**Background**

A toy and hobby electronics maker wants a camera quadcopter for first-time pilots. It is sold in shops and online, carried in a bag and flown for short spells at home or in a park. It should look like a much dearer camera drone, with a prominent two-lens head and lamp "eyes"; only one live forward picture is needed.

The maker has a toolroom, moulding, sheet-metal and machining shops, board assembly, joining and packing lines. It buys motors, cells, electronics, springs, fasteners and soft goods from the usual trade suppliers.

**Goals**

- Hover for 15 minutes on one charge, with a battery that is changed without tools.
- Fold, with nothing removed, into a pouch of 170 x 120 x 80 mm.
- Tilt the forward picture from level to straight down at 60°/s.
- Hold its place indoors without satellite navigation.
- Answer the remote at 80 m in the open, and stop all rotors on command.
- Leave a place on the back for an obstacle sensor on a later model.

**Constraints**

- 200,000 a year. This is a cheap product, and cost decides between sound solutions.
- Flying mass under 250 g, the registration limit in many markets.
- Supply of 3.7 V nominal, charged through USB-C. The maker's present safety rule caps cell charging at 0.3 A.
- A landing puts 9 N upward on any one foot; a knock puts 5 N sideways on a front foot.
- A hand may push an open arm at its motor with 17 N against its stop.
- The camera and its supports take sideways knocks of 10 N.
- Dry use, indoors or in light wind, with dust and grass but no rain.
- A broken propeller must be replaceable with a small screwdriver.

# The design

Positions are in millimetres from the point midway between the rotors, with z up from the ground and the nose toward -y.

**1. Rotor size follows from the flying time**

I aim for 165 g, but the estimated pieces add up to about 188 g, so I size for 188 g, or 1.84 N. Each rotor then carries 0.46 N in the hover.

The rotors sweep 124 mm. The cell holds 1.8 Ah x 3.7 V = 6.7 Wh; 15 minutes at the planned 19 W takes 4.75 Wh, or 71 %. Hover power rises as the rotor shrinks. With 80 mm rotors the lifting share, about 17 W, would grow by 124/80 to 26 W, and with 2 W of electronics 15 minutes would take 7 Wh. That is more than the cell holds.

**2. Arms that fold on two levels**

Open, the front rotors span 2 x 105 + 124 = 334 mm, so fixed arms cannot meet the pouch. The hinges on one side are only 67.5 mm apart along the body. On one level, two folded arms in line would share that length, about 34 mm each, but the arms need 84 and 91 mm to part the rotors by 10 mm.

The rear arms therefore hang under the chassis, with their tops at z 24, and the front arms under the deck, at z 47. The rear pair folds forward first and the front pair swings back above it. The blade hubs pass under the front arms with 0.4 mm to spare.

Rigid propellers lose too. Laid along a folded front arm, one would reach 62 mm beyond its motor and make the package about 200 mm long. Each rotor therefore has two blades on pivots, which stow toward the body and are pulled straight by spin.

**3. Direct drive**

I use a 1503 outrunner of 2,750 rpm/V on each arm. It needs no gears, and it has no brushes to wear. Its torque constant is 60/(2π x 2,750) = 0.0035 N m/A. Hover at 1.5 A asks 0.0052 N m of the rated 0.006; full throttle at 2.5 A asks 0.0087 of the peak 0.009. That leaves under 4 % on an estimated current, so it must be measured, and a stronger motor chosen if it is exceeded. Two ball bearings carry the 1.5 mm shaft.

**4. A hinge that stays tight and passes wires**

Each arm has an 8.7 mm journal in an 8.9 mm hole above, and an eye on a hollow 6.2 mm pin below. A journal in the 1.2 mm plate alone would let the arm rock. The worst landing, 9 N at 88 mm on a rear foot, becomes 9 x 88/8.7 = 91 N on the pin, which bends it to about 9 MPa.

A wave spring, squeezed 2.0 mm at 6 N/mm, gives 12 N. It draws the arm up against its plate and presses an acetal disc with two teeth into a cam. The teeth rest partway down 35° flanks, so they keep pushing the arm against its stop: 12 N x tan 35° x 5.1 mm = 0.043 N m before friction, against the rotor's 0.009. A plain friction hinge would loosen with wear and would not press the arm against its stop.

The stops are moulded in. A deck rib meets the front arm; a heel behind the rear arm's eye meets a chassis boss. The 17 N push becomes 17 x 84/8.8 = 162 N on the heel. It acts about 1.65 mm beyond the heel's neck, which is 7 x 2.9 mm, and bends it to 162 x 1.65/(7 x 2.9²/6) = 27 MPa, more than half of what ABS bears. The notch effect of the neck's 1.2 mm corner comes on top and has to be worked out; a thicker neck would lower both.

**5. Arms as ribbed channels**

The arms are ABS channels, 10.5 mm wide and 11.5 mm high, closed from below by covers that carry the legs. Zigzag ribs resist twisting in the front arms. The rear roots are only 7 mm high, so they get 1.7 mm walls and crossed ribs.

**6. A camera head that turns itself**

A 2 g servo lies inside the head, with its output keyed into the left trunnion. A servo in the body would add a crank, a link and their play. Even if the head's 8 g or so hung 10 mm off the axis, it would need only 0.0008 N m of the servo's rated 0.008. Fences on the deck stand 0.1 mm outside the cheeks, to limit how far a sideways knock spreads them.

The upper lens has the camera; the lower is a dummy. A second camera in the belly looks down for optical-flow position holding.

**7. A battery that balances the aircraft**

The cell, 28 x 46 x 14 mm, sits behind the centre to balance the camera head. Its cartridge slides in from the tail with 0.25 mm a side and latches on a plastic leaf. Two ribs on the lid block it when upside down. The lid leaves the cell 1.9 mm to swell. The cell can give 27 A (15 C), against a peak of about 11 A. Charging is set to a nominal 0.28 A, against the maker's cap of 0.3 A.

**8. One board, and leads that only twist**

The main board lies on the deck and carries the processor, sensors, radio and four motor bridges. Each motor's three 28 AWG wires run through the arm and up a 4.6 x 2.6 mm slot in the pivot, which also passes their plug, so folding twists them and does not pull them. Seven thin cores leave the camera head through the right trunnion. The control aerial is 31 mm long, a quarter wave at 2.4 GHz. The stop command holds the motor controllers in reset.

A separate panel on the back covers an opening for the later obstacle sensor.

**Making**

- Shells, frame, arms, covers and battery case: ABS, injection moulded. At this volume the tools pay, and screw bosses, pins and stops come free in the shot. Main walls are 1.0 to 1.2 mm, with draft.
- Most tools simply open and shut. The chassis needs two slides for its side vents, and each cheek one for its window.
- Blades: PA6, for toughness. Detent discs: acetal, for sliding. Eyes, small windows and light guide: smoked PC. Lens windows: acrylic.
- Boards: FR4, reflowed; four copper layers on the main board.
- Bought: motors, servo, cameras, video board, cell, connectors, wave springs and screws.

**Assembly and service**

1. Screw the motors to the arms, thread the wires and close the covers.
2. Fit the rear arms to the chassis and the front arms to the deck, then discs, springs and caps.
3. Build the camera head between its cheeks and screw it under the deck.
4. Lower the deck on the chassis; fit the nose, then the main board with its power plug.
5. Screw on the top shell from below, then the belly with its video board.
6. Weld the battery and slide it in. Fit the blades last.

Each blade comes off with one M2 screw. To open the top, the battery and belly must come off first, because two of its screws are reached through the chassis floor.

**Check against the brief**

- Folded size: met, about 150 x 107 x 69 mm over eyes, motor pods and stowed blades, in a pouch of 170 x 120 x 80 mm.
- Mass under 250 g: met on the 188 g estimate; to be weighed.
- 15 minutes: 71 % of the charge on paper; to be tested.
- Tilt of 90° at 60°/s: the torque is within the servo's rating; its speed is still to be confirmed by the supplier; to be tested with its leads.
- Position holding, 80 m reach, stop command, and use in light wind, dust and grass: to be tested.
- Landing, hand and knock loads: to be tested. The heel of a rear arm, at about 27 MPa plus notch effect under the hand's push, is the most stressed place worked here.
- Tool-free battery, screwdriver blade change, 3.7 V supply, USB-C and sensor place: met.
- Charging cap: not shown yet. The charger's tolerance must stay within the 7 % left, or its resistor be raised.
- Cost: not costed; parts, tools and assembly are to be priced for 200,000 a year before release.

Weak spots that remain:

- Thrust is only about 1.7 times the weight on a full cell and 1.4 times at 3.7 V, both estimates. Wind will use up that reserve. This stays open: if flight in light wind falls short, the drone needs stronger motors or less mass.
- At 0.28 A a full charge takes about seven hours. A lower-value resistor would shorten it if the cap is lifted.
- The 0.4 mm between folded layers relies on the springs holding the arms up. Moulding tolerances and warp are still to be added up; if they exceed it, the layers must move apart.
- The lower front lens and the upper eyes are dummies, and the packaging must not claim otherwise.

design.py (build123d, millimetres) builds the pieces and their assembly, and ends with product, the parts list, where each made piece names the folder of its shop programs. Its other words: bodies: what moves as one, the first standing still; joins: how the copies of a body hold; joints: a tree, each at 0 in the pose drawn; stops: copies that meet at the end of a range; followers: pushed along until they touch; springs: their two ends; cables: drawn only; order: each copy with the way it comes from, and how far; show: about six seconds of the product at work; limbs: a latch, tab or flap that bends as part of its piece; yearly: how many are made in a year; spec: the ratings, loads, sizes and flows of such a product; drives: what moves each axis; tools: tool points with their payload; balances: it walks, flies, swims or balances. Part 1 of 3:

FILE: design.py
"""Folding camera quadcopter. The nose points to -y; +x is the drone's own left."""

import math
from functools import cache

from build123d import *


# A corner is (u, v) or (u, v, radius). "Half" outlines are mirrored in the middle plane.
WALL = 1.2  # shells and frame
THIN = 1.0  # covers and ribs
DRAFT = 1.0
RIB_DRAFT = 0.6
GAP = 0.15  # between mouldings

# Thread-forming screws: thread, head, head height, pilot, clearance, boss, counterbore
SMALL = dict(d=1.4, head=2.7, high=1.15, pilot=1.1, clear=1.6, boss=3.1, well=3.2, length=4)
LARGE = dict(d=1.7, head=3.2, high=1.4, pilot=1.35, clear=1.9, boss=3.6, well=3.7, length=5)

# Levels above the floor
BELLY_Z = 10
FLOOR_Z = 24.2  # seam between belly and chassis
DECK_Z = 47.2  # underside of the deck
HORN_RIM_Z = 50
FLOOR_TOP, DECK_TOP = FLOOR_Z + WALL, DECK_Z + WALL

# Axes
FRONT_PIVOT, FRONT_MOTOR, FRONT_HEADING = (20.7, -34), (105, -67), -18.8
REAR_PIVOT, REAR_MOTOR, REAR_HEADING = (22.5, 33.5), (99.5, 67), 19.3
FRONT_FOLD, REAR_FOLD = 100.4, 100  # a folded front arm lies against its blister
TILT_AT, TILT = (0, -64.5, 28.5), 90
ROTOR_ANGLES = [72, 106, 127, 65]  # front left, front right, rear left, rear right
BLADE_ANGLES = [(2, 0), (0, -3), (2, -9), (-3, 0)]
CLOCKWISE = [True, False, False, True]

# Top shell. Rows: y, crown, valley (x, z), ridge, flank, shoulder, and how soft ridge and shoulder are
BACK_ROWS = [
    (-66, 62.4, 13.5, 62.3, 21.7, 68.7, 31.8, 67.8, 36.3, 60.0, 0.45, 0.45),
    (-55, 63.7, 12.8, 63.4, 20.5, 68.6, 29.7, 67.0, 35.2, 57.8, 0.45, 0.45),
    (-45, 64.4, 13.0, 63.9, 19.3, 67.4, 26.5, 64.0, 33.1, 56.0, 0.45, 0.45),
    (-37, 64.6, 13.8, 64.0, 18.6, 65.8, 24.7, 60.4, 31.1, 53.6, 0.42, 0.42),
    (-29, 64.5, 13.6, 63.9, 17.9, 63.9, 22.8, 57.6, 28.0, 51.2, 0.30, 0.32),
    (-21, 64.3, 13.0, 63.8, 17.4, 63.4, 20.9, 56.4, 24.1, 49.2, 0.18, 0.20),
    (-13, 64.1, 12.0, 63.7, 17.1, 63.1, 20.2, 55.8, 22.3, 48.3, 0.14, 0.10),
    (2, 63.5, 11.0, 63.1, 16.0, 62.5, 19.5, 55.8, 22.2, 48.8, 0.12, 0.08),
    (22, 61.1, 9.0, 60.8, 13.7, 60.2, 18.0, 55.4, 21.9, 50.2, 0.14, 0.08),
    (33, 58.9, 8.2, 58.6, 12.3, 58.1, 17.0, 54.7, 21.3, 50.4, 0.18, 0.10),
    (41, 56.9, 8.0, 56.7, 11.6, 56.3, 16.2, 53.8, 20.6, 50.2, 0.24, 0.14),
    (48, 54.0, 8.0, 53.9, 11.4, 53.6, 15.6, 51.8, 19.8, 48.8, 0.24, 0.14),
]
SEAM_Y, SEAM_LEAN = -64.4, 1.5  # where the nose cap meets the top shell, at the horn's rim
HORN_NOTCH = (-51.8, 1.2, 2.3)  # in the rim of each horn: y, width, height
SKIRT = [(-27, HORN_RIM_Z), (-16.6, 47.5), (-13.8, 47.3, 1), (-13.4, 38.6), (-11, 38.8), (-10.8, 37.2), (16.6, 38.2, 2.5), (18.2, FLOOR_Z)]  # the side's lower edge: y, z; its barb is blunt
TAIL = [(45, 10), (25, 40.6, 2), (12.5, 46.6, 12)]  # half plan at the rim
TAIL_LEAN = 4
TAIL_MOUTH, LATCH_MOUTH = (16.4, 43.8), (8.4, DECK_Z)  # half width and top of the battery's opening, and of its latch's
BLISTER = [(17.5, 20.7), (30, 28.2, 3), (29.8, 38.5, 4), (17.5, 43.7)]
BLISTER_ROOF = ((29.5, 28.5, 32.6), (0.38, -0.5, 0.78))  # a point and the normal
BLISTER_BLEND = 1.5
BLISTER_VENTS = [[(22.9, 26.6), (24.2, 26.6), (27.6, 28.8), (22.9, 28.8)], [(22.8, 30), (28.1, 30), (28.1, 32.2), (22.8, 32.2)], [(22.7, 33.4), (28, 33.4), (27.6, 35.4), (22.7, 36.6)]]
SCOOPS = [([(15.2, 26.6), (20, 25.2), (20, 28.5), (15.2, 30)], 52.6), ([(14.8, 34.8), (19.2, 33.4), (19.2, 36.2), (14.8, 37.8)], 52)]  # plan, and the floor's outer edge
SCOOP_SLOPE = 22
RAMP = dict(half=8.4, front=28.5, top=60.4, foot=38.4, low=55.2, back=42.2)  # scoop in front of the tail grille
GRILLE = dict(slots=8, pitch=2.1, width=1.0, y=39.9, length=3.6)
BUTTON = dict(y=-2, d=7.2, slit=0.7, neck=3.8, tail=6.2)
BUTTON |= dict(under=62.3, seat=60.9, leaf=1.05, root=9, peg=10.7, back=12.4, stem=2.0, lash=0.25, swing=2.4)
PEG_D = 1.5
STATUS_Y, STATUS_CROSS = [14.4, 18.6, 22.8], (4.2, 3.3, 1.3)  # windows: across, along, bar
PANEL = [(9.5, -39.8, 8), (14.6, -24, 40), (13.2, -7.6, 6)]  # half outline
PANEL_SEAT_Z, PANEL_PEGS = 61.6, [(0, -36.6), (0, -10.6)]
UPPER_EYE = ((23, -38.8, 59.9), (0.655, 0.3, 0.69))  # seat and axis
EYE = dict(d=12.4, spigot=5.6, bore=3.1, deep=3.4, dome=5.0)
GUIDE = dict(z=57.6, half=6, front=12.4, back=24.8, pegs=[(4.2, STATUS_Y[1]), (-4.2, STATUS_Y[1])], pipe=3.2)  # light guide
SHELL_SCREWS = [(28.5, -53.5, 59.8), (11.8, 37.4, 50)]  # x, y, and where the deck's well meets the shell's boss

# Nose cap
FRONT_EYE = ((29.5, -79.4, 56.7), (0.78, -0.63, 0))
# Sections of a horn: origin, heading of its plane, corners (along the plane, z)
HORN_SECTIONS = [
    ((0, -63), 0, [(9, 47.2), (33.9, 47.2), (36.5, 50), (36.3, 59.7), (31.7, 67.8), (21.6, 68.8), (6.4, 57.2)]),
    ((25, -70.6), 22, [(-12.8, 48.6), (7.6, 47.4), (11.4, 49.9), (11.6, 59.6), (7.2, 67.5), (-4.4, 68.2), (-15.0, 57.4)]),
    ((26.2, -76.8), 51, [(-9.0, 49.8), (6.4, 47.7), (12.9, 49.9), (13.6, 59.4), (8.4, 67.0), (-6.8, 67.0), (-10.8, 57.6)]),
]
HORN_SOFT = [0.2, 0.3, 0.25, 0.45, 0.45, 0.42, 0.08]
BROW = [(-62, 47.5), (-65, 47.7, 3), (-72.2, 52, 4), (-72.6, 61.4, 6.5), (-62, 62.9)]  # y, z
BROW_HALF, BROW_BLEND = 21, 3
BROW_WINDOW = ((0, -72.3, 56.4), (0, -1, 0))
NOSE_SCREW, NOSE_LUG_Y = (6.8, 54.5), -62.4  # x, z
WINDOW_D = 3.0

# Chassis, deck and belly
BODY_HALF, BODY_FRONT, BODY_BACK = 17.7, -47, 42.4
TUNNEL_HALF = 16.25
FRAME_SCREWS = [(10.4, -40), (18.2, 24.2)]
LEDGE = [(15, 22.4), (21.8, 25.2), (28.6, 29.1, 2), (28.4, 37.6, 3), (20.5, 40.9), (15, 42.4)]
WING = [(36.1, -64.2), (35.2, -55, 60), (33.1, -45, 60), (31, -37, 60), (27.9, -29, 40), (23.6, -21, 30), (21.8, -16.8)]  # half outline
WING_LEAN = 40
WING_SIDE = [(WING[0][1], DECK_Z), (-19, DECK_Z), (-19, 47.9), (SKIRT[0][0], HORN_RIM_Z), (WING[0][1], HORN_RIM_Z)]  # y, z
DECK = [(19, -30), (20.2, -20), (20.2, 26.4), (16.4, 27), (16.4, 39, 2), (12, 41.2, 4)]  # half outline
STOP_RIB = dict(start=1.3, end=13.9, back=4.8, low=36, touch=45, lean=1.6)  # along the open front arm
STOP_BRACE = (-43, 53.5)  # y, z: end and top of the rib over it
GUSSET_X = 7  # behind the battery's stop
HEEL_STOP = dict(near=7.5, far=11.9, deep=5.3, low=19.5)  # the boss of a rear frame screw, along the open arm's crank
JAW = [(13, 13.6), (23.4, 24.2, 6), (29.6, 28.6, 3), (29.4, 37.6, 3), (18.2, 44.3, 2), (13, 43)]
JAW_Z, JAW_RIM = 13, 16.7
DOOR = dict(front=-34.3, back=4, top=19, deep=0.7)
SIDE_VENT = [(-18.5, 31.5), (-11, 31.8), (-2.8, 32.7), (-2.8, 33.7), (-18.5, 34)]  # y, z; its point is blunt
BELLY_FOOT = dict(inner=15.3, outer=17.1, front=-43, back=-35, high=1)
BELLY_VENTS = dict(count=5, pitch=4, width=1.4, y=23, length=24)
CABLE_SLOT = (0, -43.6, 9, 3.2)  # x, y, length, width
LEAD_X, LEAD_Y = 2.2, -32.3  # the power plug's legs
CHEEK_HOLE = (21.4, -57.4, 2.8)  # x, y and width of the slot over the right cheek

# Arms, along their own x from the pivot
ARM_W, ARM_H, ARM_WALL, ARM_EDGE = 10.5, 11.5, 1.1, 2.0
ARM_GAP, ARM_LAND_D = 0.2, 10.4  # an arm bears on its plate by a ring round the pivot
FRONT_TOP, REAR_TOP = DECK_Z - ARM_GAP, FLOOR_Z - ARM_GAP
SILL_Z = FRONT_TOP - ARM_H - 0.3  # under the front arms
ARM_EYE_D, HUB_DEEP = 11, 2.0
PIVOT_D, PIVOT_HOLE, PIVOT_FLATS, CAP_SCREW_R = 8.7, 8.9, 6.6, 2.85
WIRE_SLOT = (4.6, 2.6)  # passes a motor's Pico-EZmate plug, 4.2 x 1.15
PLUG_WAY = 5.6  # the length of the slots that such plugs are threaded through, in pods, trunnions and deck
FRONT_ELBOW, REAR_ELBOW = 7.4, 12.2
CREASE = dict(x=21.6, turn=-45, deep=0.3, run=5)  # across a front arm's top
FLARE = [(15, 0), (3.4, 5.6)]  # web behind the front arm's root; the first stands on the arm's back
REAR_ROOT_H, REAR_STEP = 7, (25.5, 31)
POD_D, POD_H, POD_CUP, POD_GAP = 20, 10.5, 2.6, 2.2  # the gap parts the beam's top from the pod
FRONT_COVER_SCREWS, REAR_COVER_SCREWS = (18, 73), (22, 67)
ZIGZAG = dict(first=21, count=6, pitch=8, low=-7.7, knot=2.2)  # ribs that keep a front arm from twisting; the wires pass under them
ROOT_WALL, ROOT_RIB = 1.7, dict(at=9.4, thick=1.2, low=-5.0)  # the low root of a rear arm has thicker walls, and a cross of ribs against twisting
COVER_WELL_H, COVER_SCREW_OFF = 2.3, 0.65  # the screws stand aside for the wires
HINGE_PIN = dict(d=6.2, hollow=4.0, front=SILL_Z + 2.6, rear=17.6)  # the lower bearing: a pin of the frame, and its top at the front and the rear
ARM_EYE = dict(bore=6.5, ring=10.1, notch=2.8, collar=8.7, low=-9.3)  # it turns on that pin; a rear arm's reaches down to it with a collar
HEEL = dict(reach=9.9, flank=-0.2, tip=1.8, knee=7.1, low=-5.2, hole=(-5.4, 0.4, 1.6))  # behind a rear arm's eye, along its crank: the open stop
COLLAR = dict(gap=5.2, rib=4)  # of a cover, in the pod: its gap for the wires, and the height of its cross rib
FRONT_LEG = dict(root=(3.5, 6.6, 10.6), tip=(2.6, 3.9, 6), core=33.8)  # centre, along, across
REAR_LEG = dict(root=(4.2, 5.6, 7), tip=(4.0, 4, 5.2), core=9)

# Spring hinge. The spring presses a disc, keyed on the pivot, onto a greased cam of the plate with 12 N. At each end the teeth rest halfway
# down a flank: that pushes the arm against its stop, and holds it with 0.08 N m against the rotor's 0.009. Play takes 0.1 of the 0.6 that they can still sink.
DISC = dict(d=11.4, thick=1.2, tooth=1.15, land=0.6, flank=35, play=0.15, travel=(-0.7, 0.7))
CAM = dict(d=11.6, high=0.75, rest=0.3, sunk=0.3)  # over the plate, its top and the teeth at rest; under it, the notches' floor
SPRING = dict(outer=11.4, inner=9.4, free=3.8, fitted=1.8, rate=6)
CAP_D = 11
DISC_Z = ARM_GAP + WALL + CAM["rest"] + DISC["tooth"]
SPRING_Z = DISC_Z + DISC["thick"]
PIVOT_H = SPRING_Z + SPRING["fitted"]

# Motor: 1503 outrunner, from the underside of its base
BELL_D, BELL_LOW, BELL_TOP, BELL_CAP = 19, 3.0, 9.6, 1.2
MOTOR_BASE_D, MOTOR_BASE_H, MOTOR_PCD, MOTOR_THREAD = 16, 2.0, 10, 1.6
STATOR_D, STATOR_Z, STATOR_H, TEETH, POLES = 15, 4.0, 3, 9, 12
TUBE_D, TUBE_TOP, SHAFT_D, BEARING = 5.2, 7.6, 1.5, (4, 2)
BEARING_Z = (0.9, 5.6)
POST_R, POST_D, POST_H = 5.5, 3.0, 3.95
MOTOR_LEAD_R = 6.4

# Blade, from its pivot on the bell. Rows: x, leading edge, trailing edge, their heights, thickness
BLADE_ROWS = [
    (1.5, 2.2, -2.2, 3.9, 2.8, 1.9),
    (4.5, 3.0, -2.9, 4.1, 2.4, 1.6),
    (10.5, 5.6, -5.4, 4.5, 0.9, 1.3),
    (17, 6.8, -7.9, 4.6, -0.5, 1.2),
    (26, 6.4, -9.0, 4.6, -1.1, 1.1),
    (37, 5.0, -8.5, 4.5, -0.3, 1.0),
    (47, 3.5, -6.9, 4.3, 1.0, 0.9),
    (54, 2.3, -4.9, 4.1, 2.2, 0.8),
    (56.5, 1.6, -3.6, 4.0, 2.7, 0.7),
]
BLADE_CAMBER, BLADE_LAND = 0.06, 0.5  # edge land
BLADE_HUB = dict(d=6.6, low=0.05, top=5.1, bore=3.2, seat=3.85, recess=4.6, waist=3.3)
BLADE_SCREW = dict(d=2, length=3, head=4.2, high=1.05)

# Camera head, from the tilt axis. Plans: z, half width, half width of the hood, hood's y
HEAD_PLANS = [(-17, 11.6, 9.4, -17.1), (1, 11.7, 9.3, -16.3), (18, 14.2, 12.1, -11.3)]
HEAD_SIDE = [(-20, -15), (0, -15.6), (9.5, -15.2, 7), (9.5, 16, 8.5), (0, 16.5), (-20, 15.8)]  # y, z
HEAD_CHAMFER, HEAD_EDGE = 2.2, 0.8
UPPER_HOOD = dict(floor=-10.6, half=[(8.1, 1.6, 0.8), (10.4, 14.8, 1.5)], lens=(-3.4, 7.2))
LOWER_HOOD = dict(floor=-13.2, half=[(8.2, -13.7, 1), (8.1, 0.2, 0.8)], lens=(0, -7))  # a dummy with no camera behind it
LENS = dict(ring=7.2, glass=4.9, hole=4.2, high=1.1, rise=0.3)
LENS |= dict(sunk=0.4, foot=5.4, land=0.35, hollow=0.23, index=1.49)  # the ring's recess; the window's foot, the depth of its back, and acrylic's index
HEAD_SCREWS = [(8, 10.5), (-8, -10.5)]  # x, z
HEAD_HUB = (10.4, 12.9)  # diameter, face
CAMERA = dict(side=8, thick=2.6, barrel=4.0, pocket=1.6)
SERVO = dict(low=-5.5, high=8, long=16, wide=8.2, axis=4, collar=9.8, spline=3.9, flats=3.1, end=13.6)
CRADLE = dict(thick=1.1, short=1, low=-17, top=6, under_camera=-1, side_play=0.05, end_play=0.1)  # the ribs round the servo; they stop short of the seam
TRUNNION = dict(flange=11.7, barrel=8.3, face=13.1, pin=7.6, tip=10.4, flats=3.15)
CHEEK = dict(r=12.1, inner=19.6, rim=26, outer=28.5, chamfer=2.7, back=-57)
CHEEK_FOOT = dict(front=-60, back=-47.2, low=13.5, outer=24.5)
CHEEK_SCREWS, CHEEK_TAB_X = [(16, -54), (16, -50)], 14.2
CHEEK_RIB_TOP = 42  # of the rib behind a cheek's drum
CHEEK_FENCE = dict(play=0.1, low=44.2, back=-46.2, pad=6)  # of the deck, outside each cheek's foot: it takes a knock that comes through the head
CHEEK_TONGUE = dict(back=-43, low=15)  # lies along the body's side
CHEEK_WINDOW = (24, 38)  # x, degrees above level

# Battery cartridge
PACK = dict(half=16, front=-23, back=48.5, low=FLOOR_TOP + 0.1, top=43.5, wall=1.1)
CELL = dict(wide=28, long=46, thick=14, y=24.1)  # at the back, which balances the drone
THERMISTOR = dict(x=-1.3, z=39, wide=2.4, thick=1.4, high=2, pitch=1.6, pads_y=-6.6)  # on the cell's front end
LATCH = dict(half=8, foot=13, root=25, end=50.5, top=DECK_Z - 0.3, thick=(2.5, 1.5), barb=43.5, barb_half=5, high=1.2, ramp=2.6, swing=4.6)  # a leaf over the closed lid
KEY = dict(x=6, wide=1.0, high=2)  # two ribs on the lid: they carry the latch, and keep a cartridge that is upside down out of the tail
GRIP = dict(half=12, y=46.8, high=1.2)  # a lip under the case's end, for the finger that pulls
CHARGE_WINDOW = (1.8, -8.1)  # over the charger's two lamps
PACK_BOARD = dict(half=14.5, front=-21.6, back=-5.2, z=35.5, thick=1.0)
POWER = dict(wide=8, high=5, deep=6, z=39, pin=1.0, flange=1)  # two-pole socket and plug
USB = dict(y=-14.5, wide=8.94, high=3.26, deep=7.3)  # USB-C receptacle

# Boards and their fittings
MAIN_BOARD = dict(half=14.5, front=-40.5, back=34.5, z=DECK_TOP + 2, thick=1.0)
BOARD_TOP = MAIN_BOARD["z"] + MAIN_BOARD["thick"]
BOARD_SCREWS = [(11.3, -19.5), (11.3, 19.5)]
SOCKET = dict(pitch=1.2, ends=1.8, deep=4.5, high=1.6)  # Pico-EZmate, with its plug
MOTOR_SOCKETS = [(11.3, -26.4, 90), (-11.3, -26.4, -90), (11.3, 28.5, 90), (-11.3, 28.5, -90)]  # x, y, turn; at 0 the wires leave to -y
LAMP_SOCKETS, SERVO_SOCKET, VIDEO_SOCKET = [(10.8, -37.4, 0), (-10.8, -37.4, 0)], (-4.3, -37.4, 0), (3.6, -37.4, 0)
SWITCH = dict(side=5.1, body=0.9, high=1.5, knob=2.0, travel=0.25)
BAROMETER_AT, FOAM = (8.5, 8), (5.6, 3.0)
VIDEO_BOARD = dict(wide=27, long=32, y=24, z=16, thick=1.0, screws=[(11, 37), (-11, 11)])
FLOW_CAMERA_Y = -20
LAMP = dict(d=3.0, long=4.4, flange=3.8)
WIRE_D, WIRE_PITCH = 0.7, 0.76  # 28 AWG
CORE_D, CORE_PITCH = 0.5, 0.6  # 32 AWG
FOUR = (-1.5, -0.5, 0.5, 1.5)  # the places of four cores side by side
CELL_LEADS, AERIAL_AT = (4.4, -11.4), (-12.4, 12)  # x, y
BLADE_SWING = (133, 135)  # forward and back, until a blade meets its partner

GREY, CHARCOAL, SMOKE = "#d6d7d9 plastic", "#343436 plastic", "#1c1c1e plastic"


# ---------------------------------------------------------------- sketches and bodies that many pieces use
SIDE = Plane.YZ  # corners are y, z; it looks along +x
FRONT = Plane.XZ  # corners are x, z; it looks along -y


def tan(degrees):
    return math.tan(math.radians(degrees))


def full(half):
    """A half outline and its mirror image."""
    return [*half, *((-c[0], *c[1:]) for c in reversed(half))]


def rectangle(u0, u1, v0, v1, radius=0):
    return [(u0, v0, radius), (u1, v0, radius), (u1, v1, radius), (u0, v1, radius)]


def pairs(places):
    """Places on the left side and on the right."""
    return [(side * p[0], *p[1:]) for p in places for side in (1, -1)]


def both(*solids):
    return [*solids, *(s.mirror(Plane.YZ) for s in solids)]


def legs(corners, k):
    """A corner, and the unit steps to its two neighbours."""
    before, here, after = (Vector(*corners[i % len(corners)][:2]) for i in (k - 1, k, k + 1))
    return here, (before - here).normalized(), (after - here).normalized()


def inset(corners, depth):
    """The outline moved inward by depth; its radii follow."""
    sense = math.copysign(1, sum(a[0] * b[1] - b[0] * a[1] for a, b in zip(corners, corners[1:] + corners[:1])))
    moved = []
    for k, corner in enumerate(corners):
        here, back, on = legs(corners, k)
        n0, n1 = Vector(back.Y, -back.X) * sense, Vector(-on.Y, on.X) * sense
        place = here + (n0 + n1) * (depth / (1 + n0.dot(n1)))
        radius = corner[2] if len(corner) > 2 else 0
        convex = math.copysign(1, on.cross(back).Z * sense)
        moved.append((place.X, place.Y, max(radius - convex * depth, 0.3) if radius else 0))
    return moved


def outline(corners, plane=Plane.XY):
    """A closed line of straights and arcs."""
    ends, edges = [], []
    for k, corner in enumerate(corners):
        here, back, on = legs(corners, k)
        radius, half = corner[2] if len(corner) > 2 else 0, math.radians(back.get_angle(on)) / 2
        reach = radius / math.tan(half)
        ends.append((here + back * reach, here + (back + on).normalized() * (radius / math.sin(half) - radius) if radius else None, here + on * reach))
    for (start, middle, end), following in zip(ends, ends[1:] + ends[:1]):
        if middle is not None:
            edges.append(Edge.make_three_point_arc(start, middle, end))
        edges.append(Edge.make_line(end, following[0]))
    return plane * Wire(edges)


def prism(corners, start, end, draft=0, plane=Plane.XY):
    """The outline drawn from start to end along the plane's normal; it narrows by draft on the way."""
    first = outline(corners, plane.offset(start))
    if not draft:
        return Solid.extrude(Face(first), plane.z_dir * (end - start))
    return Solid.make_loft([first, outline(inset(corners, abs(end - start) * tan(draft)), plane.offset(end))], ruled=True)


def block(x0, x1, y0, y1, z0, z1):
    return prism(rectangle(x0, x1, y0, y1), z0, z1)


def post(at, d, start, end, draft=0, plane=Plane.XY):
    """A round pin, d across at start; it narrows by draft on the way to end."""
    foot = Plane(plane.from_local_coords((*at, start)), x_dir=plane.x_dir, z_dir=plane.z_dir * math.copysign(1, end - start))
    length = abs(end - start)
    return Solid.make_cone(d / 2, d / 2 - length * tan(draft), length, foot) if draft else Solid.make_cylinder(d / 2, length, foot)


def pilot(at, screw, start, end, plane=Plane.XY):
    """A screw's pilot hole with its lead-in."""
    return post(at, screw["pilot"] + 0.05, start, end, RIB_DRAFT, plane) + post(at, screw["d"] + 0.2, start, start + math.copysign(0.35, end - start), 40, plane)


def facing(seat):
    """The plane of a seat (origin, axis)."""
    return Plane(seat[0], x_dir=Vector(0, 0, 1).cross(Vector(seat[1])), z_dir=seat[1])


def even(rows, count):
    """Rows at even steps, on curves through the given ones that never overshoot them."""
    steps = [b[0] - a[0] for a, b in zip(rows, rows[1:])]
    rates = [[(v - u) / h for u, v in zip(a, b)] for a, b, h in zip(rows, rows[1:], steps)]
    slopes = [rates[0], *([2 * p * q / (p + q) if p * q > 0 else 0 for p, q in zip(a, b)] for a, b in zip(rates, rates[1:])), rates[-1]]
    out = []
    for i in range(count):
        s, k = i * sum(steps) / (count - 1), 0
        while k < len(steps) - 1 and s > steps[k]:
            s, k = s - steps[k], k + 1
        t, h = s / steps[k], steps[k]
        out.append([(1 + 2 * t) * (1 - t) ** 2 * a + t * (1 - t) ** 2 * h * p + t * t * (3 - 2 * t) * b + t * t * (t - 1) * h * q for a, b, p, q in zip(rows[k], rows[k + 1], slopes[k], slopes[k + 1])])
    return out


def flowing(points, soft, closed=False):
    """One spline that follows a chain of points; soft is the share of each leg that a corner takes."""
    poles = []
    for k, share in zip(range(len(points)) if closed else range(1, len(points) - 1), soft):
        here = points[k]
        before, after = (here + (points[i % len(points)] - here) * share for i in (k - 1, k + 1))
        poles += [before, here * 0.75 + (before + after) * 0.125, after]
    ends = [(points[0] + points[1]) / 2] * 2 if closed else [points[0], points[-1]]
    poles = [ends[0], *(poles[3:] + poles[:3] if closed else poles), ends[1]]
    spans = len(poles) - 3
    return Edge.make_bspline(poles, [0, 0, 0, *range(spans + 1), spans, spans, spans], 3)


# ---------------------------------------------------------------- top shell, nose cap and their fittings
@cache
def back_loft(depth):
    """The drone's back with its two horns, less depth."""
    low, chains = FLOOR_Z - 3 - depth, []
    rows = even(BACK_ROWS, 30)
    for y, crown, ax, az, bx, bz, cx, cz, dx, dz, *_ in rows:
        half = [(dx + (dz - low) * tan(0.7), low), (dx, dz), (cx, cz), (bx, bz), (ax, az)]
        chains.append([Vector(x, y, z) for x, z in [*half, (0, crown), *((-x, z) for x, z in reversed(half))]])
    sections = []
    for i, (row, chain) in enumerate(zip(rows, chains)):
        flat, points = [(p.X, p.Z) for p in chain], []
        for k, (p, (x, z, _)) in enumerate(zip(chain, inset(flat, 1))):
            inward = Vector(x - p.X, 0, z - p.Z) if 0 < k < len(chain) - 1 else Vector(-math.copysign(1, p.X), 0, 0)
            run = chains[min(i + 1, len(rows) - 1)][k] - chains[max(i - 1, 0)][k]
            points.append(p + inward * (depth * math.hypot(1, run.dot(inward.normalized()) / run.Y)))
        soft = [row[11], 0.45, row[10], 0.3]
        sections.append(Wire([flowing(points, [*soft, 0.4, *reversed(soft)]), Edge.make_line(points[-1], points[0])]))
    return Solid.make_loft(sections)


def tail_plan(depth):
    return prism(inset(full([(45, -80), *TAIL]), depth), FLOOR_Z - 6, 75, TAIL_LEAN).moved(Pos(0, 6 * tan(TAIL_LEAN)))


def blister(depth):
    """The housing over a rear hinge."""
    roof = facing(BLISTER_ROOF).offset(-depth)
    solid = prism(inset(BLISTER, depth), FLOOR_Z - 2 - depth, 52, 1.2).split(roof, Keep.BOTTOM)
    top = solid.faces().sort_by(Axis(roof.origin, roof.z_dir))[-1]
    return solid.fillet(1.5 - depth, [e for e in top.edges() if e.center().X > BLISTER[0][0] + 2])


@cache
def top_skin(depth):
    solid = (back_loft(depth) & tail_plan(depth)).fuse(*both(blister(depth))).solid()
    valleys = [e for e in solid.edges().filter_by(GeomType.BSPLINE) if 20.5 < abs(e.center().X) < 23 and 22 < e.center().Y < 38 and FLOOR_Z < e.center().Z < 44 and e.length < 25]
    return solid if depth else solid.fillet(BLISTER_BLEND, valleys)


def seam_y(z):
    return SEAM_Y - (z - HORN_RIM_Z) * tan(SEAM_LEAN)


def under_top_shell():
    """All that lies below the top shell's rim and ahead of its seam."""
    y, wide, high = HORN_NOTCH
    notch = [(y - wide / 2 - 0.1, HORN_RIM_Z), (y - wide / 2, HORN_RIM_Z + high, 0.3), (y + wide / 2, HORN_RIM_Z + high, 0.3), (y + wide / 2 + 0.1, HORN_RIM_Z)]
    edge = [(-95, 90), (seam_y(90), 90), (SEAM_Y, HORN_RIM_Z), *notch, *SKIRT, (70, FLOOR_Z), (70, 0), (-95, 0)]
    (half, top), (latch, catch) = TAIL_MOUTH, LATCH_MOUTH
    mouth = full([(half + 0.4, 10), (half, top, 1), (latch + 0.2, top), (latch, catch, 0.3)])
    return [prism(edge, -60, 60, plane=SIDE), prism(mouth, -70, -38, plane=FRONT)]


def ramp(more=0):
    r = RAMP
    side = [(r["front"], r["top"]), (r["foot"], r["low"], 0.8), (r["back"], r["low"] + 0.6, 0.8), (r["back"] + 0.4, 63), (r["front"], 63)]
    return prism(inset(side, -more), -r["half"] - more, r["half"] + more, plane=SIDE)


def scoops(more=0):
    """The two blind vents in each shoulder of the tail."""
    solids = []
    for plan, low in SCOOPS:
        floor = facing(((plan[1][0], 0, low), (tan(SCOOP_SLOPE), 0, 1))).offset(-more)
        solids.append(prism(inset(plan, -more), low - 3, low + 10, -DRAFT).split(floor, Keep.TOP))
    return both(*solids)


def top_room(depth):
    """The room under the top shell, with pads under the panel, the scoops and the upper eyes."""
    eye_pad = post((0, 0), EYE["d"] + 0.3 + depth, -depth, 4, -50, facing(UPPER_EYE))
    panel_pad = prism(inset(full(PANEL), -GAP - depth), PANEL_SEAT_Z - depth, 70, -DRAFT)
    return top_skin(depth).cut(panel_pad, ramp(depth), *scoops(depth), *both(eye_pad))


def spigot_hole(seat, pull):
    """The hole behind an eye. It runs along the mould's pull, and is as much longer than round as the spigot needs."""
    plane, way = facing(seat), Vector(pull)
    way /= way.dot(plane.z_dir)
    drift = (way - plane.z_dir) * WALL
    with BuildSketch(Plane(plane.origin + drift / 2 + way * 0.3, x_dir=drift, z_dir=plane.z_dir)) as hole:
        SlotCenterToCenter(drift.length, EYE["spigot"] + 0.1)
    return Solid.extrude(hole.sketch.face(), way * -(WALL + 0.6))


def eye_pocket():
    """The hollow that an upper eye is sunk in; it opens toward the top."""
    plane, r, high = facing(UPPER_EYE), EYE["d"] / 2 + GAP, 5
    with BuildPart() as pocket:
        with BuildSketch(plane):
            Circle(r)
        with BuildSketch(plane.offset(high)):
            with Locations((0, 0.5 * high)):
                Ellipse(r + 0.2 * high, r + 0.6 * high)
        loft(ruled=True)
    return pocket.part


def button_plan(gap, end):
    """The cap and its neck, with a gap round them; the neck runs back as far as end."""
    b = BUTTON
    neck = prism(rectangle(-b["neck"] / 2 - gap, b["neck"] / 2 + gap, b["y"], end), 58, 66)
    return post((0, b["y"]), b["d"] + 2 * gap, 58, 66) + neck


def make_button():
    """A cap on a cranked leaf; its stem stands over the switch."""
    b = BUTTON
    end, under, leaf = b["y"] + b["tail"] - GAP, b["under"], b["seat"] - b["leaf"]
    with BuildPart() as button:
        add(button_plan(0, end) & back_loft(0))
        split(bisect_by=Plane.XY.offset(under))
        crank = [(end - b["leaf"], under), (end - b["leaf"], leaf), (b["back"], leaf), (b["back"], b["seat"]), (end, b["seat"]), (end, under)]
        add(prism(crank, -b["neck"] / 2, b["neck"] / 2, plane=SIDE))
        add(post((0, b["peg"]), PEG_D + 0.1, 58, 63), mode=Mode.SUBTRACT)
        add(post((0, b["y"]), b["stem"], under, BOARD_TOP + SWITCH["high"] + b["lash"], RIB_DRAFT))
    return button.part


def status_cross():
    across, along, bar = STATUS_CROSS
    a, b, c = across / 2, along / 2, bar / 2
    return full([(c, -b, 0.3), (c, -c), (a, -c, 0.3), (a, c, 0.3), (c, c), (c, b, 0.3)])


def make_top_shell():
    b = BUTTON
    inner = [
        *(post(at, LARGE["boss"], z, 70, -RIB_DRAFT) for *at, z in pairs(SHELL_SCREWS)),
        block(-b["neck"] / 2, b["neck"] / 2, b["root"], b["back"], b["seat"], 70) + post((0, b["peg"]), PEG_D, b["seat"] - b["leaf"], 70),
        *(post(at, 3.2, GUIDE["z"] + THIN, 70, -DRAFT) + post(at, PEG_D, GUIDE["z"], GUIDE["z"] + 2) for at in GUIDE["pegs"]),
    ]
    with BuildPart() as shell:
        add(top_skin(0))
        add(top_room(WALL).cut(*inner), mode=Mode.SUBTRACT)
        add(under_top_shell(), mode=Mode.SUBTRACT)
        add(prism(inset(full(PANEL), -GAP), PANEL_SEAT_Z, 70, -DRAFT), mode=Mode.SUBTRACT)
        add(prism(inset(full(PANEL), 5), 58, 63), mode=Mode.SUBTRACT)  # room for an obstacle sensor's plug
        add([post(at, 2.1, 59, 63) for at in PANEL_PEGS], mode=Mode.SUBTRACT)
        add(both(eye_pocket(), spigot_hole(UPPER_EYE, (0, 0, 1))), mode=Mode.SUBTRACT)
        add(ramp(), mode=Mode.SUBTRACT)
        with BuildSketch(Plane.XY.offset(52.5)):
            with Locations((0, GRILLE["y"])):
                with GridLocations(GRILLE["pitch"], 0, GRILLE["slots"], 1):
                    RectangleRounded(GRILLE["width"], GRILLE["length"], 0.3)
        extrude(amount=6, mode=Mode.SUBTRACT)
        add([*scoops(), *both(*(prism(v, 29, 44) for v in BLISTER_VENTS))], mode=Mode.SUBTRACT)
        add(button_plan(b["slit"], b["y"] + b["tail"]), mode=Mode.SUBTRACT)
        add([prism(status_cross(), 58, 65).moved(Pos(0, y)) for y in STATUS_Y], mode=Mode.SUBTRACT)
        add([pilot(at, LARGE, z, z + 5) for *at, z in pairs(SHELL_SCREWS)], mode=Mode.SUBTRACT)
    return shell.part


def make_top_panel():
    with BuildPart() as panel:
        add(back_loft(0) & prism(full(PANEL), PANEL_SEAT_Z, 70, DRAFT))
        hollow = prism(inset(full(PANEL), WALL), PANEL_SEAT_Z - 1, 70, DRAFT) & back_loft(WALL)
        add(hollow, mode=Mode.SUBTRACT)
        add([post(at, 2.0, PANEL_SEAT_Z - WALL, PANEL_SEAT_Z + 2.1) for at in PANEL_PEGS])
    return panel.part


def horn(depth):
    sections = []
    for (x, y), heading, corners in HORN_SECTIONS:
        plane = Plane((x, y, 0), x_dir=(math.cos(math.radians(heading)), math.sin(math.radians(heading)), 0), z_dir=(math.sin(math.radians(heading)), -math.cos(math.radians(heading)), 0))
        plane = plane.offset(-depth * (0.4 if heading else 1))
        points = [plane.from_local_coords(c[:2]) for c in inset(corners, depth)]
        sections.append(Wire([flowing(points, HORN_SOFT, closed=True)]))
    eye = facing(FRONT_EYE).offset(-depth)
    radius = EYE["d"] / 2 + 0.5 - depth * 0.4
    ring = sections[-1].edge()
    spokes = [(lambda p: Vector(p.X, p.Y).normalized())(eye.to_local_coords(ring.position_at(k / 24))) for k in range(24)]
    face = Edge.make_spline([eye.from_local_coords(s * radius) for s in spokes], periodic=True, parameters=[ring.param_at(k / 24) for k in range(25)])
    return Solid.make_loft(sections).fuse(Solid.make_loft([sections[-1], Wire([face])], ruled=True))


@cache
def nose_skin(depth):
    side = inset(BROW, depth)
    side = [(c[0] + (1 + 2 * depth) * (k in (0, len(side) - 1)), *c[1:]) for k, c in enumerate(side)]
    solid = prism(side, -BROW_HALF, BROW_HALF, plane=SIDE).fuse(*both(horn(depth))).solid()
    valleys = [e for e in solid.edges().filter_by(GeomType.BSPLINE) if 7 < abs(e.center().X) < 22 and -74 < e.center().Y < -63.2 and e.center().Z > HORN_RIM_Z and e.length < 20]
    return solid if depth else solid.fillet(BROW_BLEND, valleys)


def behind_seam(more=0):
    return prism([(seam_y(30) - GAP - more, 30), (-30, 30), (-30, 90), (seam_y(90) - GAP - more, 90)], -60, 60, plane=SIDE)


def make_nose_cap():
    bosses = [post(at, LARGE["boss"], -NOSE_LUG_Y, 75, -DRAFT, FRONT) for at in pairs([NOSE_SCREW])]
    tongue = prism(rectangle(-5, 5, 59.9, 61), 62.8, 75, -RIB_DRAFT, FRONT)  # under the top shell
    with BuildPart() as cap:
        add(nose_skin(0))
        add(nose_skin(WALL), mode=Mode.SUBTRACT)
        add(behind_seam(), mode=Mode.SUBTRACT)
        add([solid & nose_skin(WALL / 2) for solid in (*bosses, tongue)])
        add(both(spigot_hole(FRONT_EYE, (0, -1, 0))), mode=Mode.SUBTRACT)
        add(post((0, 0), WINDOW_D + 0.1, 1, -2.5, plane=facing(BROW_WINDOW)), mode=Mode.SUBTRACT)
        add([pilot(at, LARGE, -NOSE_LUG_Y, -NOSE_LUG_Y + 5, FRONT) for at in pairs([NOSE_SCREW])], mode=Mode.SUBTRACT)
    return cap.part


def make_eye():
    """A rimmed bezel that rises toward a domed lens; the spigot's bore takes a 3 mm lamp."""
    r, spigot, bore, dome = EYE["d"] / 2, EYE["spigot"] / 2, EYE["bore"] / 2, EYE["dome"] / 2
    with BuildPart() as eye:
        with BuildSketch(Plane.XZ):
            with BuildLine():
                Polyline((0, 0.6), (bore - 0.1, 0.4), (bore, -EYE["deep"]), (spigot - 0.35, -EYE["deep"]), (spigot - 0.05, -EYE["deep"] + 0.4), (spigot, 0), (r, 0), (r - 0.05, 0.7), (r - 0.9, 1.4), (r - 1.4, 1.4), (r - 1.6, 1.1), (dome + 0.7, 1.6), (dome + 0.2, 1.6), (dome, 1.2))
                RadiusArc((dome, 1.2), (0, 2.2), -(dome ** 2 + 1) / 2)
                Line((0, 2.2), (0, 0.6))
            make_face()
        revolve(axis=Axis.Z)
    return eye.part


def make_window():
    """A small dark plug."""
    with BuildPart() as window:
        with BuildSketch(Plane.XZ):
            with BuildLine():
                Polyline((0, -1.6), (WINDOW_D / 2 - 0.3, -1.6), (WINDOW_D / 2, -1.3), (WINDOW_D / 2, -0.1), (WINDOW_D / 2 - 0.3, 0.1), (0, 0.1), close=True)
            make_face()
        revolve(axis=Axis.Z)
    return window.part


def make_light_guide():
    g = GUIDE
    with BuildPart() as guide:
        with BuildSketch(Plane.XY.offset(g["z"])):
            with Locations((0, (g["front"] + g["back"]) / 2)):
                RectangleRounded(2 * g["half"], g["back"] - g["front"], 1)
            with Locations(*g["pegs"]):
                Circle(PEG_D / 2 + 0.05, mode=Mode.SUBTRACT)
        extrude(amount=THIN)
        add([post((0, y), g["pipe"], g["z"], BOARD_TOP + 1.6, 5) for y in STATUS_Y])
        add([prism(inset(status_cross(), 0.05), g["z"] + THIN, 64, RIB_DRAFT).moved(Pos(0, y)) & back_loft(0) for y in STATUS_Y])
    return guide.part


# ---------------------------------------------------------------- arms, hinges, motors and blades
def arm_sizes(front):
    """A left arm in its own frame: the pivot is the origin, x runs along the beam, z = 0 is its top."""
    pivot, motor, heading = (FRONT_PIVOT, FRONT_MOTOR, FRONT_HEADING) if front else (REAR_PIVOT, REAR_MOTOR, REAR_HEADING)
    pod = (Vector(motor) - Vector(pivot)).rotate(Axis.Z, -heading)
    elbow = Vector(FRONT_ELBOW if front else REAR_ELBOW, pod.Y)
    return dict(pod=(pod.X, pod.Y), elbow=elbow, crank=math.degrees(math.atan2(elbow.Y, elbow.X)), root=ARM_H if front else REAR_ROOT_H,
                screws=[(x, pod.Y + math.copysign(COVER_SCREW_OFF, pod.Y)) for x in (FRONT_COVER_SCREWS if front else REAR_COVER_SCREWS)], leg=FRONT_LEG if front else REAR_LEG,
                floor=FRONT_TOP if front else REAR_TOP)


def arm_place(front, side=1, fold=0):
    pivot, heading, top = (FRONT_PIVOT, FRONT_HEADING + fold, FRONT_TOP) if front else (REAR_PIVOT, REAR_HEADING - fold, REAR_TOP)
    return Location((side * pivot[0], pivot[1], top), (0, 0, heading if side > 0 else 180 - heading))


def arm_plan(front, depth=0):
    a, half = arm_sizes(front), ARM_W / 2
    (x, y), way = a["pod"], a["elbow"].normalized()
    across, mitre, start = Vector(-way.Y, way.X) * half, half * tan(a["crank"] / 2), way * -depth
    right, left = start - across, start + across
    back = [(FLARE[0][0], y + half, 8), (*FLARE[1], 2.2), (-0.6 - depth, 3.6)] if front else [(a["elbow"].X - mitre, y + half, 8), (left.X, left.Y)]
    return inset([(right.X, right.Y), (a["elbow"].X + mitre, y - half, 4 if front else 2.5), (x - 3, y - half), (x - 3, y + half), *back], depth)


def arm_underside(front, lift=0):
    """All that lies below an arm's rim."""
    step = [] if front else [(REAR_STEP[0] + lift * 0.4, -REAR_ROOT_H + lift), (REAR_STEP[1] + lift * 0.4, -ARM_H + lift)]
    return prism([(-30, -70), (-30, -arm_sizes(front)["root"] + lift), *step, (130, -ARM_H + lift), (130, -70)], -40, 40, plane=FRONT)


def beam(front, depth, top, edge):
    solid = prism(arm_plan(front, depth), -ARM_H - 0.5 - depth, top, DRAFT)
    rim = solid.faces().sort_by(Axis.Z)[-1].edges().sort_by(Axis.X)
    return solid.fillet(edge, [e for e in rim[:-1] if e.center().length > abs(top) and Vector(e.center().X, e.center().Y).length > 2.6]) if edge else solid


POD_DECK = POD_H - ARM_H - POD_CUP  # the motor's seat
MOTOR_SCREWS = [(MOTOR_PCD / 2 * math.cos(math.radians(a)), MOTOR_PCD / 2 * math.sin(math.radians(a))) for a in (0, 120, 240)]
CAP_SCREWS = [(0, CAP_SCREW_R), (0, -CAP_SCREW_R)]
WIRE_WAY = rectangle(-WIRE_SLOT[0] / 2, WIRE_SLOT[0] / 2, -WIRE_SLOT[1] / 2, WIRE_SLOT[1] / 2, 0.8)


def pivot_boss():
    """The land, the journal, and the neck whose flats key the disc; x runs along the arm's crank."""
    shoulder, flat = DISC_Z + DISC["travel"][0], PIVOT_FLATS / 2
    neck = post((0, 0), PIVOT_D, shoulder, PIVOT_H, RIB_DRAFT) & prism(rectangle(-flat, flat, -PIVOT_D, PIVOT_D), shoulder, PIVOT_H, RIB_DRAFT)
    neck = neck.solid().chamfer(0.3, None, neck.faces().sort_by(Axis.Z)[-1].edges())
    return post((0, 0), ARM_LAND_D, -0.5, ARM_GAP).fuse(post((0, 0), PIVOT_D, 0, shoulder), neck)


def pivot_holes():
    """The wires' way, flared where they enter it, and the pilots of the cap's screws."""
    waist = -HUB_DEEP / 2
    flare = prism(inset(WIRE_WAY, (PIVOT_H - waist) * tan(RIB_DRAFT)), waist, -HUB_DEEP - 0.1, -20)
    return [prism(WIRE_WAY, PIVOT_H, waist, RIB_DRAFT), flare, *(pilot(at, SMALL, PIVOT_H, PIVOT_H - 4.5) for at in CAP_SCREWS)]


def arm_room(front, depth):
    a, share = arm_sizes(front), depth / ARM_WALL
    ceiling = POD_DECK - WALL * share
    channel = beam(front, depth, -depth, ARM_EDGE - depth).cut(post(a["pod"], POD_D - 2.5 + 2 * depth, ceiling, 1, -DRAFT), post((0, 0), ARM_EYE_D - 0.4, -HUB_DEEP * share, 1, -DRAFT))
    low = -ARM_H - 1 - depth
    return channel.fuse(post(a["pod"], POD_D - 2 * depth, low, ceiling, DRAFT), post((0, 0), ARM_EYE_D - 2 * depth, low, -HUB_DEEP * share, DRAFT))


def zigzag():
    first, count, pitch, y = ZIGZAG["first"], ZIGZAG["count"], ZIGZAG["pitch"], arm_sizes(True)["pod"][1]
    rib = prism(rectangle(-pitch, pitch, -THIN / 2, THIN / 2), ZIGZAG["low"], 0, -RIB_DRAFT)
    ribs = [Pos(first + (k + 0.5) * pitch, y) * Rot(0, 0, 45 if k % 2 else -45) * rib for k in range(count)]
    knots = [(first + k * pitch, y + (-1) ** k * (pitch - THIN) / 2) for k in range(1, count)]  # fill the notch where two ribs meet at a wall
    return ribs + [post(at, ZIGZAG["knot"], ZIGZAG["low"], 0, -RIB_DRAFT) for at in knots]


def crease(sunk=0):
    c = CREASE
    side = [(-c["deep"], 0), (0, -c["deep"]), (c["run"], 0), (c["run"], 1), (-c["deep"], 1)]
    return Pos(c["x"], arm_sizes(True)["pod"][1], -sunk) * Rot(0, 0, c["turn"]) * prism(side, -2 * ARM_W, 2 * ARM_W, plane=FRONT)


def root_lining(depth):
    """What the walls of a rear arm's root gain inside, as far as its step; their inner faces lie depth within the outline."""
    last, low = REAR_STEP[1], -ARM_H - 1
    y, half = arm_sizes(False)["pod"][1], ARM_W / 2
    run_out = [(last - 2, y + half - depth - 0.25), (last + 4, y + half - depth + 1.25), (last + 4, y - half + depth - 1.25), (last - 2, y - half + depth + 0.25)]
    hollow = [prism(corners, low, 1, DRAFT) for corners in (arm_plan(False, depth), run_out)]
    return block(-10, last + 3, -10, 20, low + 0.1, 0).cut(*hollow)


def root_ribs():
    r, crank = ROOT_RIB, arm_sizes(False)["crank"]
    rib = prism(rectangle(-ARM_W, ARM_W, -r["thick"] / 2, r["thick"] / 2), r["low"], 0, -RIB_DRAFT)
    return [Rot(0, 0, crank) * Pos(r["at"], 0) * Rot(0, 0, turn) * rib for turn in (45, -45)]


def heel():
    """x runs along the crank. Its underside rises to pass over the video board."""
    h, tip = HEEL, -HEEL["reach"]
    plan = [(-3, -4.2), (-1.6, ARM_EYE_D / 2 - 0.5), (tip, h["flank"] + h["tip"], 0.9), (tip, h["flank"], 0.3), (-h["knee"], h["flank"], 1.2)]
    solid = prism(plan, -REAR_ROOT_H, 0, DRAFT) - post((0, 0), ARM_EYE_D - ARM_WALL, -ARM_H, 1)
    return solid - heel_underside()


def heel_underside():
    start, tip = -HEEL["knee"], -HEEL["reach"]
    return prism([(start, -ARM_H), (start, -REAR_ROOT_H), (tip, HEEL["low"]), (tip - 1, HEEL["low"]), (tip - 1, -ARM_H)], -ARM_W, ARM_W, plane=FRONT)


def eye_cuts(low):
    """The bore for the hinge's pin, with its lead-in, and the notch that lets the wires in above the pin."""
    e = ARM_EYE
    notch = prism(rectangle(0, ARM_EYE_D / 2 + 0.1, -e["notch"] / 2 - 0.1, e["notch"] / 2 + 0.1), low, -HUB_DEEP, RIB_DRAFT)
    return [post((0, 0), e["bore"], low, -HUB_DEEP, RIB_DRAFT), post((0, 0), e["bore"] + 0.6, low, low + 0.4, 45), notch]

@cache
def arm(front):
    a = arm_sizes(front)
    pod, pod_top = a["pod"], POD_H - ARM_H
    with BuildPart() as part:
        add(beam(front, 0, 0, ARM_EDGE))
        add(post((0, 0), ARM_EYE_D, -ARM_H - 0.3, 0, DRAFT))
        add(post(pod, POD_D, -ARM_H - 0.3, pod_top, 0.7))
        add([post(pod, POD_D + 2 * POD_GAP, pod_top, 1), post(pod, POD_D - 2.5, POD_DECK, 0)], mode=Mode.SUBTRACT)
        add(arm_room(front, ARM_WALL), mode=Mode.SUBTRACT)
        with BuildSketch(Plane.XY.offset(pod_top)):
            with Locations(pod):
                Circle(POD_D / 2 + POD_GAP)
                Circle(POD_D / 2, mode=Mode.SUBTRACT)
                Rectangle(2 * POD_D, ARM_W - 2 * ARM_WALL - 0.5, mode=Mode.INTERSECT)
        extrude(amount=-ARM_EDGE, mode=Mode.SUBTRACT)
        within = beam(front, ARM_WALL / 2, -ARM_WALL / 2, ARM_EDGE - ARM_WALL / 2)
        add([rib & within for rib in ([*zigzag(), crease(ARM_WALL)] if front else [root_lining(ROOT_WALL), *root_ribs()])])
        add(post((0, 0), ARM_EYE["ring"], -a["root"], -HUB_DEEP / 2, -RIB_DRAFT))
        add(arm_underside(front), mode=Mode.SUBTRACT)
        if front:
            add(crease(), mode=Mode.SUBTRACT)
        else:
            add([post((0, 0), ARM_EYE["collar"], -a["root"], ARM_EYE["low"], RIB_DRAFT), heel().rotate(Axis.Z, a["crank"])])
            add(post(HEEL["hole"][:2], HEEL["hole"][2], -a["root"], -HUB_DEEP, RIB_DRAFT).rotate(Axis.Z, a["crank"]), mode=Mode.SUBTRACT)  # cores it out
        add(pivot_boss().rotate(Axis.Z, a["crank"]))
        add([hole.rotate(Axis.Z, a["crank"]) for hole in pivot_holes() + eye_cuts(-ARM_H if front else ARM_EYE["low"])], mode=Mode.SUBTRACT)
        for at, rim in zip(a["screws"], (a["root"], ARM_H)):  # bosses for the cover
            add(post(at, SMALL["boss"], COVER_WELL_H - rim, -0.6, -RIB_DRAFT))
            add(pilot(at, SMALL, COVER_WELL_H - rim, min(COVER_WELL_H - rim + 5, -1)), mode=Mode.SUBTRACT)
        with BuildSketch(Plane.XY.offset(POD_DECK)):  # motor screws, shaft relief and wire slot
            with Locations(pod):
                Circle(2.5)
                with Locations(*MOTOR_SCREWS):
                    Circle(0.9)
                with Locations((-MOTOR_LEAD_R + 0.3, 0)):
                    RectangleRounded(3.4, PLUG_WAY, 0.8)
        extrude(amount=-WALL - 0.5, mode=Mode.SUBTRACT)
    return part.part


def leg(front, depth=0):
    a = arm_sizes(front)
    (x, y), size = a["pod"], a["leg"]
    top, foot = -ARM_H + (THIN if depth else 0.5), -ARM_H - size["core"] if depth else -a["floor"]

    def section(z):
        t = (z + ARM_H) / (ARM_H - a["floor"])
        centre, along, across = (p + (q - p) * t for p, q in zip(size["root"], size["tip"]))
        return outline(inset(rectangle(x + centre - along / 2, x + centre + along / 2, y - across / 2, y + across / 2, 1.4), depth), Plane.XY.offset(z))

    solid = Solid.make_loft([section(top + 0.2 * bool(depth)), section(foot)], ruled=True)
    return solid if depth else solid.fillet(0.6, solid.faces().sort_by(Axis.Z)[0].edges())


def leg_collar(front, d):
    """Reaches up to the motor's seat, so that the pod and not the cover's plate takes a landing; the rib stands on the leg's inner wall."""
    a, low = arm_sizes(front), THIN / 2 - ARM_H
    (x, y), (centre, along, _), gap = a["pod"], a["leg"]["root"], COLLAR["gap"] / 2
    outer, wall = post((x, y), d, THIN - ARM_H, POD_DECK - WALL, RIB_DRAFT), x + centre - along / 2
    ring = outer.cut(post((x, y), d - 2 * WALL, low, 0, -RIB_DRAFT), prism(rectangle(x - d, x, y - gap, y + gap), low, 0, -RIB_DRAFT))
    return ring.fuse(prism(rectangle(wall - 0.15, wall + THIN - 0.1, y - d / 2 + 0.7, y + d / 2 - 0.7), low, COLLAR["rib"] - ARM_H, RIB_DRAFT))


@cache
def arm_cover(front):
    a, depth = arm_sizes(front), ARM_WALL + 0.25
    with BuildPart() as cover:  # but for the leg
        add([prism(arm_plan(front, depth), -ARM_H - 1, 0), post(a["pod"], POD_D - 2 * depth, -ARM_H - 1, 0)])
        add(post((0, 0), ARM_EYE["ring"] + 0.6, -ARM_H - 1, 0), mode=Mode.SUBTRACT)
        if not front:
            add(root_lining(ROOT_WALL + 0.25), mode=Mode.SUBTRACT)
        add(arm_underside(front, THIN), mode=Mode.INTERSECT)
        add(arm_underside(front), mode=Mode.SUBTRACT)
        add(leg(front))
        add(leg(front, THIN), mode=Mode.SUBTRACT)
        add(leg_collar(front, POD_D - 2 * depth))
        for at, rim in zip(a["screws"], (a["root"], ARM_H)):
            add(post(at, SMALL["well"] + 2 * THIN, 0.5 - rim, COVER_WELL_H - rim))
            add(post(at, SMALL["well"], -rim - 1, COVER_WELL_H - THIN - rim) + post(at, SMALL["clear"], -rim, 0), mode=Mode.SUBTRACT)
    return cover.part


def other_hand(piece, plane=Plane.XZ):
    with BuildPart() as mirrored:
        add(piece)
        mirror(about=plane, mode=Mode.REPLACE)
    return mirrored.part


def make_front_left_arm():
    return arm(True)


def make_front_right_arm():
    return other_hand(arm(True))


def make_rear_left_arm():
    return arm(False)


def make_rear_right_arm():
    return other_hand(arm(False))


def make_front_left_leg():
    return arm_cover(True)


def make_front_right_leg():
    return other_hand(arm_cover(True))


def make_rear_left_foot():
    return arm_cover(False)


def make_rear_right_foot():
    return other_hand(arm_cover(False))


def detent_tooth(high, inner, outer):
    """A ridge along x that stands on its land at z = 0."""
    land, flank = DISC["land"] / 2, high / tan(DISC["flank"])
    return prism([(-land, 0), (land, 0), (land + flank, high), (-land - flank, high)], inner, outer, plane=SIDE)


def make_detent_disc():
    """Slides on the flats of a pivot; its two teeth point down."""
    d, flat = DISC, (PIVOT_FLATS + DISC["play"]) / 2
    with BuildPart() as disc:
        with BuildSketch():
            Circle(d["d"] / 2)
        extrude(amount=d["thick"])
        tooth = detent_tooth(d["tooth"], PIVOT_HOLE / 2 + 0.1, d["d"]).moved(Pos(0, 0, -d["tooth"])) & post((0, 0), d["d"], -2, 1)
        add([tooth.rotate(Axis.Z, turn) for turn in (0, 180)])
        with BuildSketch():
            Circle(PIVOT_HOLE / 2)
            Rectangle(2 * flat, d["d"], mode=Mode.INTERSECT)
        extrude(amount=d["thick"], mode=Mode.SUBTRACT)
    return disc.part


def make_hinge_spring():
    with BuildPart() as spring:
        with BuildSketch():
            Circle(SPRING["outer"] / 2)
            Circle(SPRING["inner"] / 2, mode=Mode.SUBTRACT)
        extrude(amount=SPRING["fitted"])
    return spring.part


def make_hinge_cap():
    """Holds the spring down, and so the arm up. Two lugs beside the pivot's flats clock it, centre the spring and end the disc's lift."""
    with BuildPart() as cap:
        with BuildSketch():
            Circle(CAP_D / 2)
        extrude(amount=THIN)
        chamfer(cap.edges().sort_by(Axis.Z)[-1], THIN / 2)
        with BuildSketch():
            Circle(SPRING["inner"] / 2 - 0.15)
            Rectangle(CAP_D, 3, mode=Mode.INTERSECT)
            Rectangle(PIVOT_FLATS + 0.2, CAP_D, mode=Mode.SUBTRACT)
        extrude(amount=DISC["travel"][1] - SPRING["fitted"])
        add([prism(WIRE_WAY, -1, 2), *(post(at, SMALL["clear"], -1, 2) for at in CAP_SCREWS)], mode=Mode.SUBTRACT)
    return cap.part


def hinge_cam(front, top):
    """The raised ring round a left arm's pivot, on a plate whose upper face is at top."""
    return post(FRONT_PIVOT if front else REAR_PIVOT, CAM["d"], top - 0.5, top + CAM["high"])


def pivot_cuts(front, top):
    """The bearing hole of a left arm, the disc's room, and the cam's notches, each of which lies a little past its end of the swing."""
    pivot, heading, fold = (FRONT_PIVOT, FRONT_HEADING, FRONT_FOLD) if front else (REAR_PIVOT, REAR_HEADING, -REAR_FOLD)
    past = math.copysign((CAM["rest"] + CAM["sunk"]) / tan(DISC["flank"]), fold)
    notch = detent_tooth(CAM["sunk"] + CAM["high"] + 0.1, PIVOT_HOLE / 2 - 0.4, CAM["d"] / 2 + 0.05)
    notches = [Pos(*pivot, top - CAM["sunk"]) * Rot(0, 0, heading + arm_sizes(front)["crank"] + turn + half) * Pos(0, shift) * notch for turn, shift in ((0, -past), (fold, past)) for half in (0, 180)]
    return [post(pivot, PIVOT_HOLE, top - WALL - 0.1, top + 1), post(pivot, CAM["d"] + 0.3, top + CAM["high"], top + 3), *notches]


def make_motor_base():
    with BuildPart() as base:
        with BuildSketch():
            Circle(MOTOR_BASE_D / 2)
            with Locations(*MOTOR_SCREWS):
                Circle(MOTOR_THREAD / 2, mode=Mode.SUBTRACT)
            with PolarLocations(MOTOR_BASE_D / 2 - 0.6, 3, 60):
                RectangleRounded(6, 4.4, 1.2, mode=Mode.SUBTRACT)
        extrude(amount=MOTOR_BASE_H)
        add(post((0, 0), TUBE_D, 0, TUBE_TOP))
        add([post((0, 0), 3, 0, TUBE_TOP), post((0, 0), BEARING[0], 0, BEARING_Z[0] + BEARING[1]), post((0, 0), BEARING[0], BEARING_Z[1], TUBE_TOP)], mode=Mode.SUBTRACT)
    return base.part


def make_motor_bearing():
    with BuildPart() as bearing:
        with BuildSketch():
            Circle(BEARING[0] / 2)
            Circle(SHAFT_D / 2 + 0.02, mode=Mode.SUBTRACT)
        extrude(amount=BEARING[1])
    return bearing.part


def make_motor_stator():
    with BuildPart() as stator:
        with BuildSketch(Plane.XY.offset(STATOR_Z)):
            Circle(STATOR_D / 2)
            Circle(STATOR_D / 2 - 0.6, mode=Mode.SUBTRACT)
            with PolarLocations(STATOR_D / 2, TEETH, 180 / TEETH):
                Rectangle(2, 1, mode=Mode.SUBTRACT)
            with PolarLocations(5.1, TEETH):
                Rectangle(4, 1.2)
            Circle(3.4)
            Circle(TUBE_D / 2, mode=Mode.SUBTRACT)
        extrude(amount=STATOR_H)
    return stator.part


def make_motor_winding():
    """Nine coils, and the ring of their links under the stator."""
    with BuildPart() as winding:
        coil = prism(rectangle(-1.3, 1.3, STATOR_Z - 0.8, STATOR_Z + STATOR_H + 0.8, 0.9), 3.8, 6.7, plane=SIDE) - block(3, 7, -0.6, 0.6, STATOR_Z, STATOR_Z + STATOR_H)
        add([coil.rotate(Axis.Z, k * 360 / TEETH) for k in range(TEETH)])
        with BuildSketch(Plane.XY.offset(STATOR_Z - 1.1)):
            Circle(MOTOR_LEAD_R + 0.2)
            Circle(MOTOR_LEAD_R - 1.2, mode=Mode.SUBTRACT)
        extrude(amount=0.6)
    return winding.part


def make_motor_bell():
    cap = BELL_TOP - BELL_CAP
    with BuildPart() as bell:
        with BuildSketch(Plane.XY.offset(BELL_LOW)):
            Circle(BELL_D / 2)
        extrude(amount=BELL_TOP - BELL_LOW)
        chamfer(bell.edges().sort_by(Axis.Z)[-1], 0.5)
        add(post((0, 0), BELL_D - 1.4, 0, cap), mode=Mode.SUBTRACT)
        with BuildSketch(Plane.XY.offset(cap)) as windows:
            Circle(BELL_D / 2 - 1.4)
            Rectangle(BELL_D, 4.2, mode=Mode.SUBTRACT)  # the bridge
            Rectangle(1.6, BELL_D, mode=Mode.SUBTRACT)
            fillet(windows.vertices(), 0.6)
        extrude(amount=BELL_CAP, mode=Mode.SUBTRACT)
        add([post(at, POST_D, BELL_TOP, BELL_TOP + POST_H) for at in pairs([(POST_R, 0)])])
        add(post((0, 0), 3.4, TUBE_TOP + 0.1, cap))
        add([post(at, BLADE_SCREW["d"], BELL_TOP, BELL_TOP + POST_H) for at in pairs([(POST_R, 0)])], mode=Mode.SUBTRACT)
        add(post((0, 0), SHAFT_D, 0, BELL_TOP), mode=Mode.SUBTRACT)
    return bell.part


def make_motor_magnets():
    with BuildPart() as magnets:
        with BuildSketch(Plane.XY.offset(STATOR_Z - 0.4)):
            Circle(BELL_D / 2 - 0.7)
            Circle(STATOR_D / 2 + 0.2, mode=Mode.SUBTRACT)
            with PolarLocations(STATOR_D / 2, POLES):
                Rectangle(2.1, 0.6, mode=Mode.SUBTRACT)
        extrude(amount=STATOR_H + 0.8)
    return magnets.part


def make_motor_shaft():
    with BuildPart() as shaft:
        add(post((0, 0), SHAFT_D, 0, BELL_TOP + 0.3))
        chamfer(shaft.edges().filter_by(GeomType.CIRCLE), 0.15)
        add(post((0, 0), 3, BEARING_Z[0] - 0.4, BEARING_Z[0] - 0.1))  # its clip
    return shaft.part
